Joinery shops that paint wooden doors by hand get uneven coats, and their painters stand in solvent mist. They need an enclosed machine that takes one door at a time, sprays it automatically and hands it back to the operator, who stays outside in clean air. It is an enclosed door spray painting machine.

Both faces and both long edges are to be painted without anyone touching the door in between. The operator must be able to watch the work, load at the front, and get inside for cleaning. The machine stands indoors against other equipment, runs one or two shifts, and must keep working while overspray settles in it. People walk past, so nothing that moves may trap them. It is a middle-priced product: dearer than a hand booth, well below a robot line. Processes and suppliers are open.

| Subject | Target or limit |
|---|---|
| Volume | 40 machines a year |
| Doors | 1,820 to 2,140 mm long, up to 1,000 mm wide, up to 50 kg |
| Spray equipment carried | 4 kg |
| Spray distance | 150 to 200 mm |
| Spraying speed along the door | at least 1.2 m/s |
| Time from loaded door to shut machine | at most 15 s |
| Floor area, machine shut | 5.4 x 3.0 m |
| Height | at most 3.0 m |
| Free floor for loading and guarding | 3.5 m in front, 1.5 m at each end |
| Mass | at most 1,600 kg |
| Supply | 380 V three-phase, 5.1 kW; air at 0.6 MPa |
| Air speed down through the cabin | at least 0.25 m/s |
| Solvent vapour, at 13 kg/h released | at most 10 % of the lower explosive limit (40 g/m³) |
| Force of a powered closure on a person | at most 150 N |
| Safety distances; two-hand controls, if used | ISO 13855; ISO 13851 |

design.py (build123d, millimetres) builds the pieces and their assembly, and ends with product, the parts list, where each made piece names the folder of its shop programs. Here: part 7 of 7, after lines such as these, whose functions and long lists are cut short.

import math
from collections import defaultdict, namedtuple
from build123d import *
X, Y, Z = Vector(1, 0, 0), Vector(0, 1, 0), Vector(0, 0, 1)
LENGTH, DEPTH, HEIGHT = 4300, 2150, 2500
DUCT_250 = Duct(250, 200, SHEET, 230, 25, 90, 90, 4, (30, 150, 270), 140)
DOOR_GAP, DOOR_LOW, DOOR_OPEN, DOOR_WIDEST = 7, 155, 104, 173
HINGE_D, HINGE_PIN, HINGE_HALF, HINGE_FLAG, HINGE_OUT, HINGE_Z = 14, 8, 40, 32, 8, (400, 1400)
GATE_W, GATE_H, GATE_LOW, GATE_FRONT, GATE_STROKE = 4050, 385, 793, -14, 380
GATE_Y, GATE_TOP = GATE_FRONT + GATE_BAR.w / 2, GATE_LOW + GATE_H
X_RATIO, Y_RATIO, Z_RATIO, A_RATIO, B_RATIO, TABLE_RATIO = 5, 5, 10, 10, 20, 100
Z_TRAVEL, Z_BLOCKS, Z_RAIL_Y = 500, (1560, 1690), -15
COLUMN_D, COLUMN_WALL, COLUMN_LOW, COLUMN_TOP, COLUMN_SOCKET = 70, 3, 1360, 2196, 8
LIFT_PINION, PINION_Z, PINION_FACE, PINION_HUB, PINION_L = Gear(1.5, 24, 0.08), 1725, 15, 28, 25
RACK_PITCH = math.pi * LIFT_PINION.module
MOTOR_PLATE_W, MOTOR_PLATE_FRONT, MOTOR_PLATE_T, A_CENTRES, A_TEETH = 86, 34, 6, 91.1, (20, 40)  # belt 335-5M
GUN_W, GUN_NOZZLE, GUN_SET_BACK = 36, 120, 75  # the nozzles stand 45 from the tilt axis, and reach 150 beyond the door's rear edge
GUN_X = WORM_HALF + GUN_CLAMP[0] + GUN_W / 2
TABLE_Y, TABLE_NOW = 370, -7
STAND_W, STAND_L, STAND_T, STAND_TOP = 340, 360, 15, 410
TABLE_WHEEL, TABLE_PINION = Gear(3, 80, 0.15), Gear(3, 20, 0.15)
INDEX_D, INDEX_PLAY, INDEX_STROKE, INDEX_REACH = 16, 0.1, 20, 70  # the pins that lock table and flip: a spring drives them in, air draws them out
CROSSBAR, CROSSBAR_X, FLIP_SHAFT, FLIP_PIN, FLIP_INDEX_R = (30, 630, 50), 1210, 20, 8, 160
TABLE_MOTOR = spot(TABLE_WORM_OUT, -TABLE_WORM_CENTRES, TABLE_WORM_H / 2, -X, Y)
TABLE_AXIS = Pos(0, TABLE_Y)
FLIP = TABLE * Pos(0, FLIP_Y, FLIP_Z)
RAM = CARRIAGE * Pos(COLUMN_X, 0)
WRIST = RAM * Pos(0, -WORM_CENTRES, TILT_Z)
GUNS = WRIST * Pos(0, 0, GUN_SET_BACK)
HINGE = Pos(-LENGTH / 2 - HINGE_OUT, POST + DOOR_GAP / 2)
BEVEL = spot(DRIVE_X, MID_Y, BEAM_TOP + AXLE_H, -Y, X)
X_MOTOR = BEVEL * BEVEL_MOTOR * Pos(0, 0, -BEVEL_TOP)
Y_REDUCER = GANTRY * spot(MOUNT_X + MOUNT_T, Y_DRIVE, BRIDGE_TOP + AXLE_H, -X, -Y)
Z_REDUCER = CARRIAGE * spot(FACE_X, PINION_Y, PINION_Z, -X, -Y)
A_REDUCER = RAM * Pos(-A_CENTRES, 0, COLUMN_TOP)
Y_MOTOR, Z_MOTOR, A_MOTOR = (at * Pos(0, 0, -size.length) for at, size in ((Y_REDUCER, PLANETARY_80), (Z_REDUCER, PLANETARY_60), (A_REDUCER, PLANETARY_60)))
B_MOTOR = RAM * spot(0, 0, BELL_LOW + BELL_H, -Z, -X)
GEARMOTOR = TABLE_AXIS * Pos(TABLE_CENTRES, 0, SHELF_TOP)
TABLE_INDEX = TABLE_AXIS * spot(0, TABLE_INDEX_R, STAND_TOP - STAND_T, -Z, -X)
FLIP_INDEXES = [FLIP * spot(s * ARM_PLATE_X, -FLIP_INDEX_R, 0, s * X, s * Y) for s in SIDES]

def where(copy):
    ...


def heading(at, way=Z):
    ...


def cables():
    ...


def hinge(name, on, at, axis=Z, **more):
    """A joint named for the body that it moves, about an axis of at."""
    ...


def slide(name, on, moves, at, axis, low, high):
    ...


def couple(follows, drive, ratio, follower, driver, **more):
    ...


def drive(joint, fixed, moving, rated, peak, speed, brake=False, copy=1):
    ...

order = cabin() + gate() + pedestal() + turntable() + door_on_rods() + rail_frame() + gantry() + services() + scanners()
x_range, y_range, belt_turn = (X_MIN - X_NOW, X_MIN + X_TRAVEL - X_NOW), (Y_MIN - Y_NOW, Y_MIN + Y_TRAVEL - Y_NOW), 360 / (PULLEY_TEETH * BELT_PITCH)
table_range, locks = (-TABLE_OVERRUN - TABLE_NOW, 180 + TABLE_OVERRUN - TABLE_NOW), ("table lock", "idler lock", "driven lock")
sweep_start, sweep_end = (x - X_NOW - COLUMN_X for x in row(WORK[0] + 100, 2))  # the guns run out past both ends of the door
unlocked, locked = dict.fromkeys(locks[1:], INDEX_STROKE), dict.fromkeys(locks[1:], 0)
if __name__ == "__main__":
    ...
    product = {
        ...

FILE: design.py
        "joints": [
            slide("x", "cabin", "bridge", where("X block-1"), X, *x_range),
            slide("y", "bridge", "carriage", where("Y block-1"), Y, *y_range),
            slide("z", "carriage", "ram", where("Z block-1"), Z, -Z_TRAVEL, 0),
            hinge("swivel", "ram", RAM * Pos(0, 0, COLUMN_LOW), range=[-180, 180]),
            {**hinge("guns", "swivel", WRIST, X, range=[0, 90]), "name": "tilt"},
            # One station, for doors 1820 to 2140 long and up to 1000 wide: it swings out to be loaded, and in behind the gate to be sprayed
            hinge("table", "cabin", TABLE_AXIS * Pos(0, 0, STAND_TOP), range=list(table_range)),
            {**slide("table lock", "cabin", "table lock", TABLE_INDEX, Z, 0, INDEX_STROKE), "after": {"table": -TABLE_NOW}},
            *[slide(name, "table", name, at, heading(at), 0, INDEX_STROKE) for name, at in zip(locks[1:], FLIP_INDEXES)],
            hinge("flip", "table", FLIP, X, range=[0, 180], after=unlocked),
            {**slide("gate", "cabin", "gate", Pos(0, GATE_Y, GATE_TOP), Z, -GATE_STROKE, 0), "after": {"table": -TABLE_NOW}},
            hinge("service door", "cabin", HINGE * Pos(0, 0, HINGE_Z[0]), range=[-DOOR_OPEN, DOOR_WIDEST - DOOR_OPEN], lifts_off=True, holds_by="hand"),
            hinge("x shaft", "cabin", BEVEL, -Z), hinge("x rotor", "cabin", X_MOTOR),
            hinge("front x idler", "cabin", Pos(where("Idler pulley-1").position), Y), hinge("rear x idler", "cabin", Pos(where("Idler pulley-2").position), Y),
            hinge("y pulley", "bridge", Y_REDUCER), hinge("y rotor", "bridge", Y_MOTOR), hinge("y idler", "bridge", Pos(where("Idler pulley-3").position), -X),
            hinge("z pinion", "carriage", Z_REDUCER), hinge("z rotor", "carriage", Z_MOTOR),
            hinge("a pulley", "ram", A_REDUCER), hinge("a rotor", "ram", A_MOTOR), hinge("b rotor", "swivel", B_MOTOR),
            hinge("table pinion", "cabin", GEARMOTOR), hinge("table rotor", "cabin", GEARMOTOR * TABLE_MOTOR),
        ],
        "stops": [{"joint": joint, "at": at, "between": [moving, fixed]} for joint, at, moving, fixed in (
            ("x", x_range[0], "Truck-1", "X absorber-1"), ("x", x_range[1], "Truck-1", "X absorber-2"),
            ("y", y_range[0], "Cheek-1", "Y absorber-1"), ("y", y_range[1], "Cheek-2", "Y absorber-2"),
            ("z", 0, "Bumper-2", "Z block-1"), ("z", -Z_TRAVEL, "Bumper-3", "Z block-2"),
            ("table", table_range[0], "Cap screw M10x16-1", "Table stop-1"), ("table", table_range[1], "Cap screw M10x16-1", "Table stop-2"),
            *[(name, end, f"Index pin-{k}", f"Index barrel-{k}") for k, name in enumerate(locks, 1) for end in (0, INDEX_STROKE)],
            ("gate", -GATE_STROKE, "Gate bar-1", "Gate stop-1"), ("gate", 0, "Cylinder rod-1", "Cylinder barrel-1"),
            ("service door", -DOOR_OPEN, "Service door-1", "Stop pad-1"), ("service door", DOOR_WIDEST - DOOR_OPEN, "Service door-1", "Bumper-1"))],
        "couples": [
            couple("x shaft", "x", belt_turn, "X pulley-1", "Belt clamp-3", belt="X belt-1"),
            couple("front x idler", "x shaft", 1, "Idler pulley-1", "X pulley-1", belt="X belt-1"),
            couple("rear x idler", "x shaft", 1, "Idler pulley-2", "X pulley-2", belt="X belt-2"),
            couple("x rotor", "x shaft", X_RATIO, "Bevel input-1", "Bevel output-1", unit=True),
            couple("y pulley", "y", belt_turn, "Y pulley-1", "Belt clamp-1", belt="Y belt-1"),
            couple("y idler", "y pulley", 1, "Idler pulley-3", "Y pulley-1", belt="Y belt-1"),
            couple("y rotor", "y pulley", Y_RATIO, "Planetary 80 input-1", "Planetary 80 output-1", unit=True),
            couple("z pinion", "z", 360 / (RACK_PITCH * LIFT_PINION.teeth), "Lift pinion-1", "Rack-1"),
            couple("z rotor", "z pinion", Z_RATIO, "Planetary 60 input-1", "Planetary 60 output-1", unit=True),
            couple("a pulley", "swivel", A_TEETH[1] / A_TEETH[0], "A pulley-1", "Swivel pulley-1", belt="A belt-1"),
            couple("a rotor", "a pulley", A_RATIO, "Planetary 60 input-2", "Planetary 60 output-2", unit=True),
            couple("b rotor", "tilt", B_RATIO, "Worm input-1", "Worm output-1", unit=True),
            couple("table pinion", "table", -TABLE_WHEEL.teeth / TABLE_PINION.teeth, "Table pinion-1", "Table wheel-1"),
            couple("table rotor", "table pinion", TABLE_RATIO, "Table rotor-1", "Table output-1", unit=True),
        ],
        "drives": [
            drive("x", "X stator", "X rotor", 590, 1500, 1500), drive("y", "Y stator", "Y rotor", 440, 1100, 1000), drive("z", "Z stator", "Z rotor", 670, 1700, 300, True),
            drive("swivel", "A stator", "A rotor", 15, 30, 180), drive("tilt", "B stator", "B rotor", 7, 13, 90),  # held to what the belt and the worm bear
            drive("table", "Table gearmotor", "Table rotor", 300, 450, 21, True),  # 1.7 N m x 100 x 0.45 x 4; the inverter limits the peak to what the worm bears
            drive("flip", "Flip actuator", "Flip shaft", 40, 40, 45),
            *[drive(name, "Index barrel", "Index pin", 80, 80, 100, copy=k) for k, name in enumerate(locks, 1)],  # the spring; the air draws with 280 N
            drive("gate", "Cylinder barrel", "Cylinder rod", 410, 410, 150),  # both cylinders together, lifting at 0.3 MPa
        ],
        "tools": [{"on": "Spray gun-2", "at": list((GUNS * Pos(GUN_X, 0, -GUN_NOZZLE)).position), "payload_kg": 4}, {"on": "Crossbar-2", "at": list((FLIP * Pos(CROSSBAR_X - CROSSBAR[0] / 2, 0)).position), "payload_kg": 50}],
        # Supply, all from the control cabinet through the junction box's sockets:
        #   220 V from the five servo drives: X 6 A, Y 4.5 A, Z 2.8 A, A 2.8 A, B 1.7 A, three times that at the peak; 380 V from the inverter, 0.8 A: table motor and its brake
        #   each of these six has a screened motor lead and a screened encoder lead, unbroken from its own two sockets
        #   by the power socket: 380 V, 4 A, from two motor starters for the extraction fans; 220 V, 3 A, through the two fuse blocks for the four small fans and two lamps
        #   its poles: 1 to 3 and 4 to 6 the two extraction fans, 7 live, 8 neutral, and the leading one earth
        #   protective earth from the earth block to its own screw on the frame, from there to the column, to the studs in box and lid, and to each motor in its lead
        #   24 V, 2 A, fused on the interface board: three limit switches, the home switch, two station switches, the table lock's reed switch, three buttons and nine coils
        #   24 V from the cabinet, fused there: the Z brake in its motor lead, the dump valve, the two safety scanners (0.6 A), the gate's two reed switches, and the table box with those of the flip and its locks
        # Safety circuits, each with two channels to its relay in the cabinet:
        #   two stop buttons and the door switch take the torque off all drives and dump the air; the gate hangs on its pilot checks, and the index pins spring home
        #   the gate switch lets the servos, the flip and the guns work only behind the shut gate
        #   table and gate move only while both safety scanners report their fields clear and the two-hand buttons on the front corner are both held
        #   the fields cover the floor before the front and the right end, out to 3400 from the table's axis (ISO 13855): the sweep, the gaps at uprights and sill, and the way to them
        #   they leave out only the operator's stand at the buttons; each scanner's two outputs reach the relay by its own lead, terminal block and poles of the signal socket
        #   a leg in a field, or a button let go: the inverter brakes the table in 0.15 s (safe stop 1), then its torque is off and the motor's brake falls in; the gate's valve centres
        #   nothing starts again until the fields are clear and both buttons are pressed anew
        #   the airflow switch shuts off guns, pump and servos when the shut cabin loses its underpressure, and no drive has power unless the extraction fans run
        #   the table turns only while the gate's upper reed switch and the column's home switch are made
        #   gantry and table move only while both flip locks report home and one of the flip's two end switches is made, as the pins also spring home beside a tilted crossbar
        #   the flip turns only with the column home and the carriage at the front; the guns spray only with the table's pin home
        #   the gate closes with 89 N: 275 N of weight and 160 N at 0.1 MPa, against 346 N on its counterbalance at 0.25 MPa
        #   the two panel regulators only pilot those on the island, which feed the pump and, at 0.4 MPa, each gun's 8 x 6 hose: 250 Nl/min arrive at 0.3 MPa
        #   what the valves let off gathers at the island's exhaust port, and leaves by a 12 x 9 tube and the silencer under the box
        #   the paint goes from the pump through surge chamber, filter and regulator to the guns, and what they don't take returns to the pail
        # Ventilation: four fans draw out 2 x 4000 + 2 x 700 = 9400 m3/h low down, 0.33 m/s over the floor; two blow 1400 in at the roof, and the rest is drawn in
        #   through the roof filters, or at 1.2 m/s through the open slot; two guns' solvent, 13 kg/h, is thinned to 1.4 g/m3, under 4 % of what can ignite
        "cables": cables(),
        "order": order,
        "show": [{"move": move, "seconds": seconds} for move, seconds in (
            ({"table": -TABLE_NOW, "service door": -DOOR_OPEN}, 0.3), ({"table lock": INDEX_STROKE, "gate": -GATE_STROKE}, 0.4), ({"tilt": 90, "z": -Z_TRAVEL}, 0.3),
            ({"x": sweep_end}, 0.6), ({"z": -260}, 0.2), ({"tilt": 0, "swivel": 90, "y": 500}, 0.3), ({"x": sweep_start}, 0.5), ({"y": 1000}, 0.2), ({"x": sweep_end}, 0.5),
            ({"z": 0, "y": 0}, 0.3), (unlocked, 0.1), ({"flip": 180}, 0.5), (locked, 0.1), ({"z": -260, "y": 750}, 0.2), ({"x": sweep_start}, 0.5), ({"z": 0, "y": 0, "swivel": 0}, 0.3),
            (unlocked, 0.1), ({"flip": 0}, 0.4), ({**locked, "table lock": 0, "gate": 0}, 0.4), ({"table": 180 - TABLE_NOW}, 0.8), ({"table lock": INDEX_STROKE}, 0.1))],
        "carries": [{"on": [f"Holding rod-{k + 1}" for k in range(4)], "newtons": 500}],
        "spec": {"size": [None, None, HEIGHT + DUCT_250.h], "volts": 380, "watts": 5100,
                 "grams": 1300000},
    }
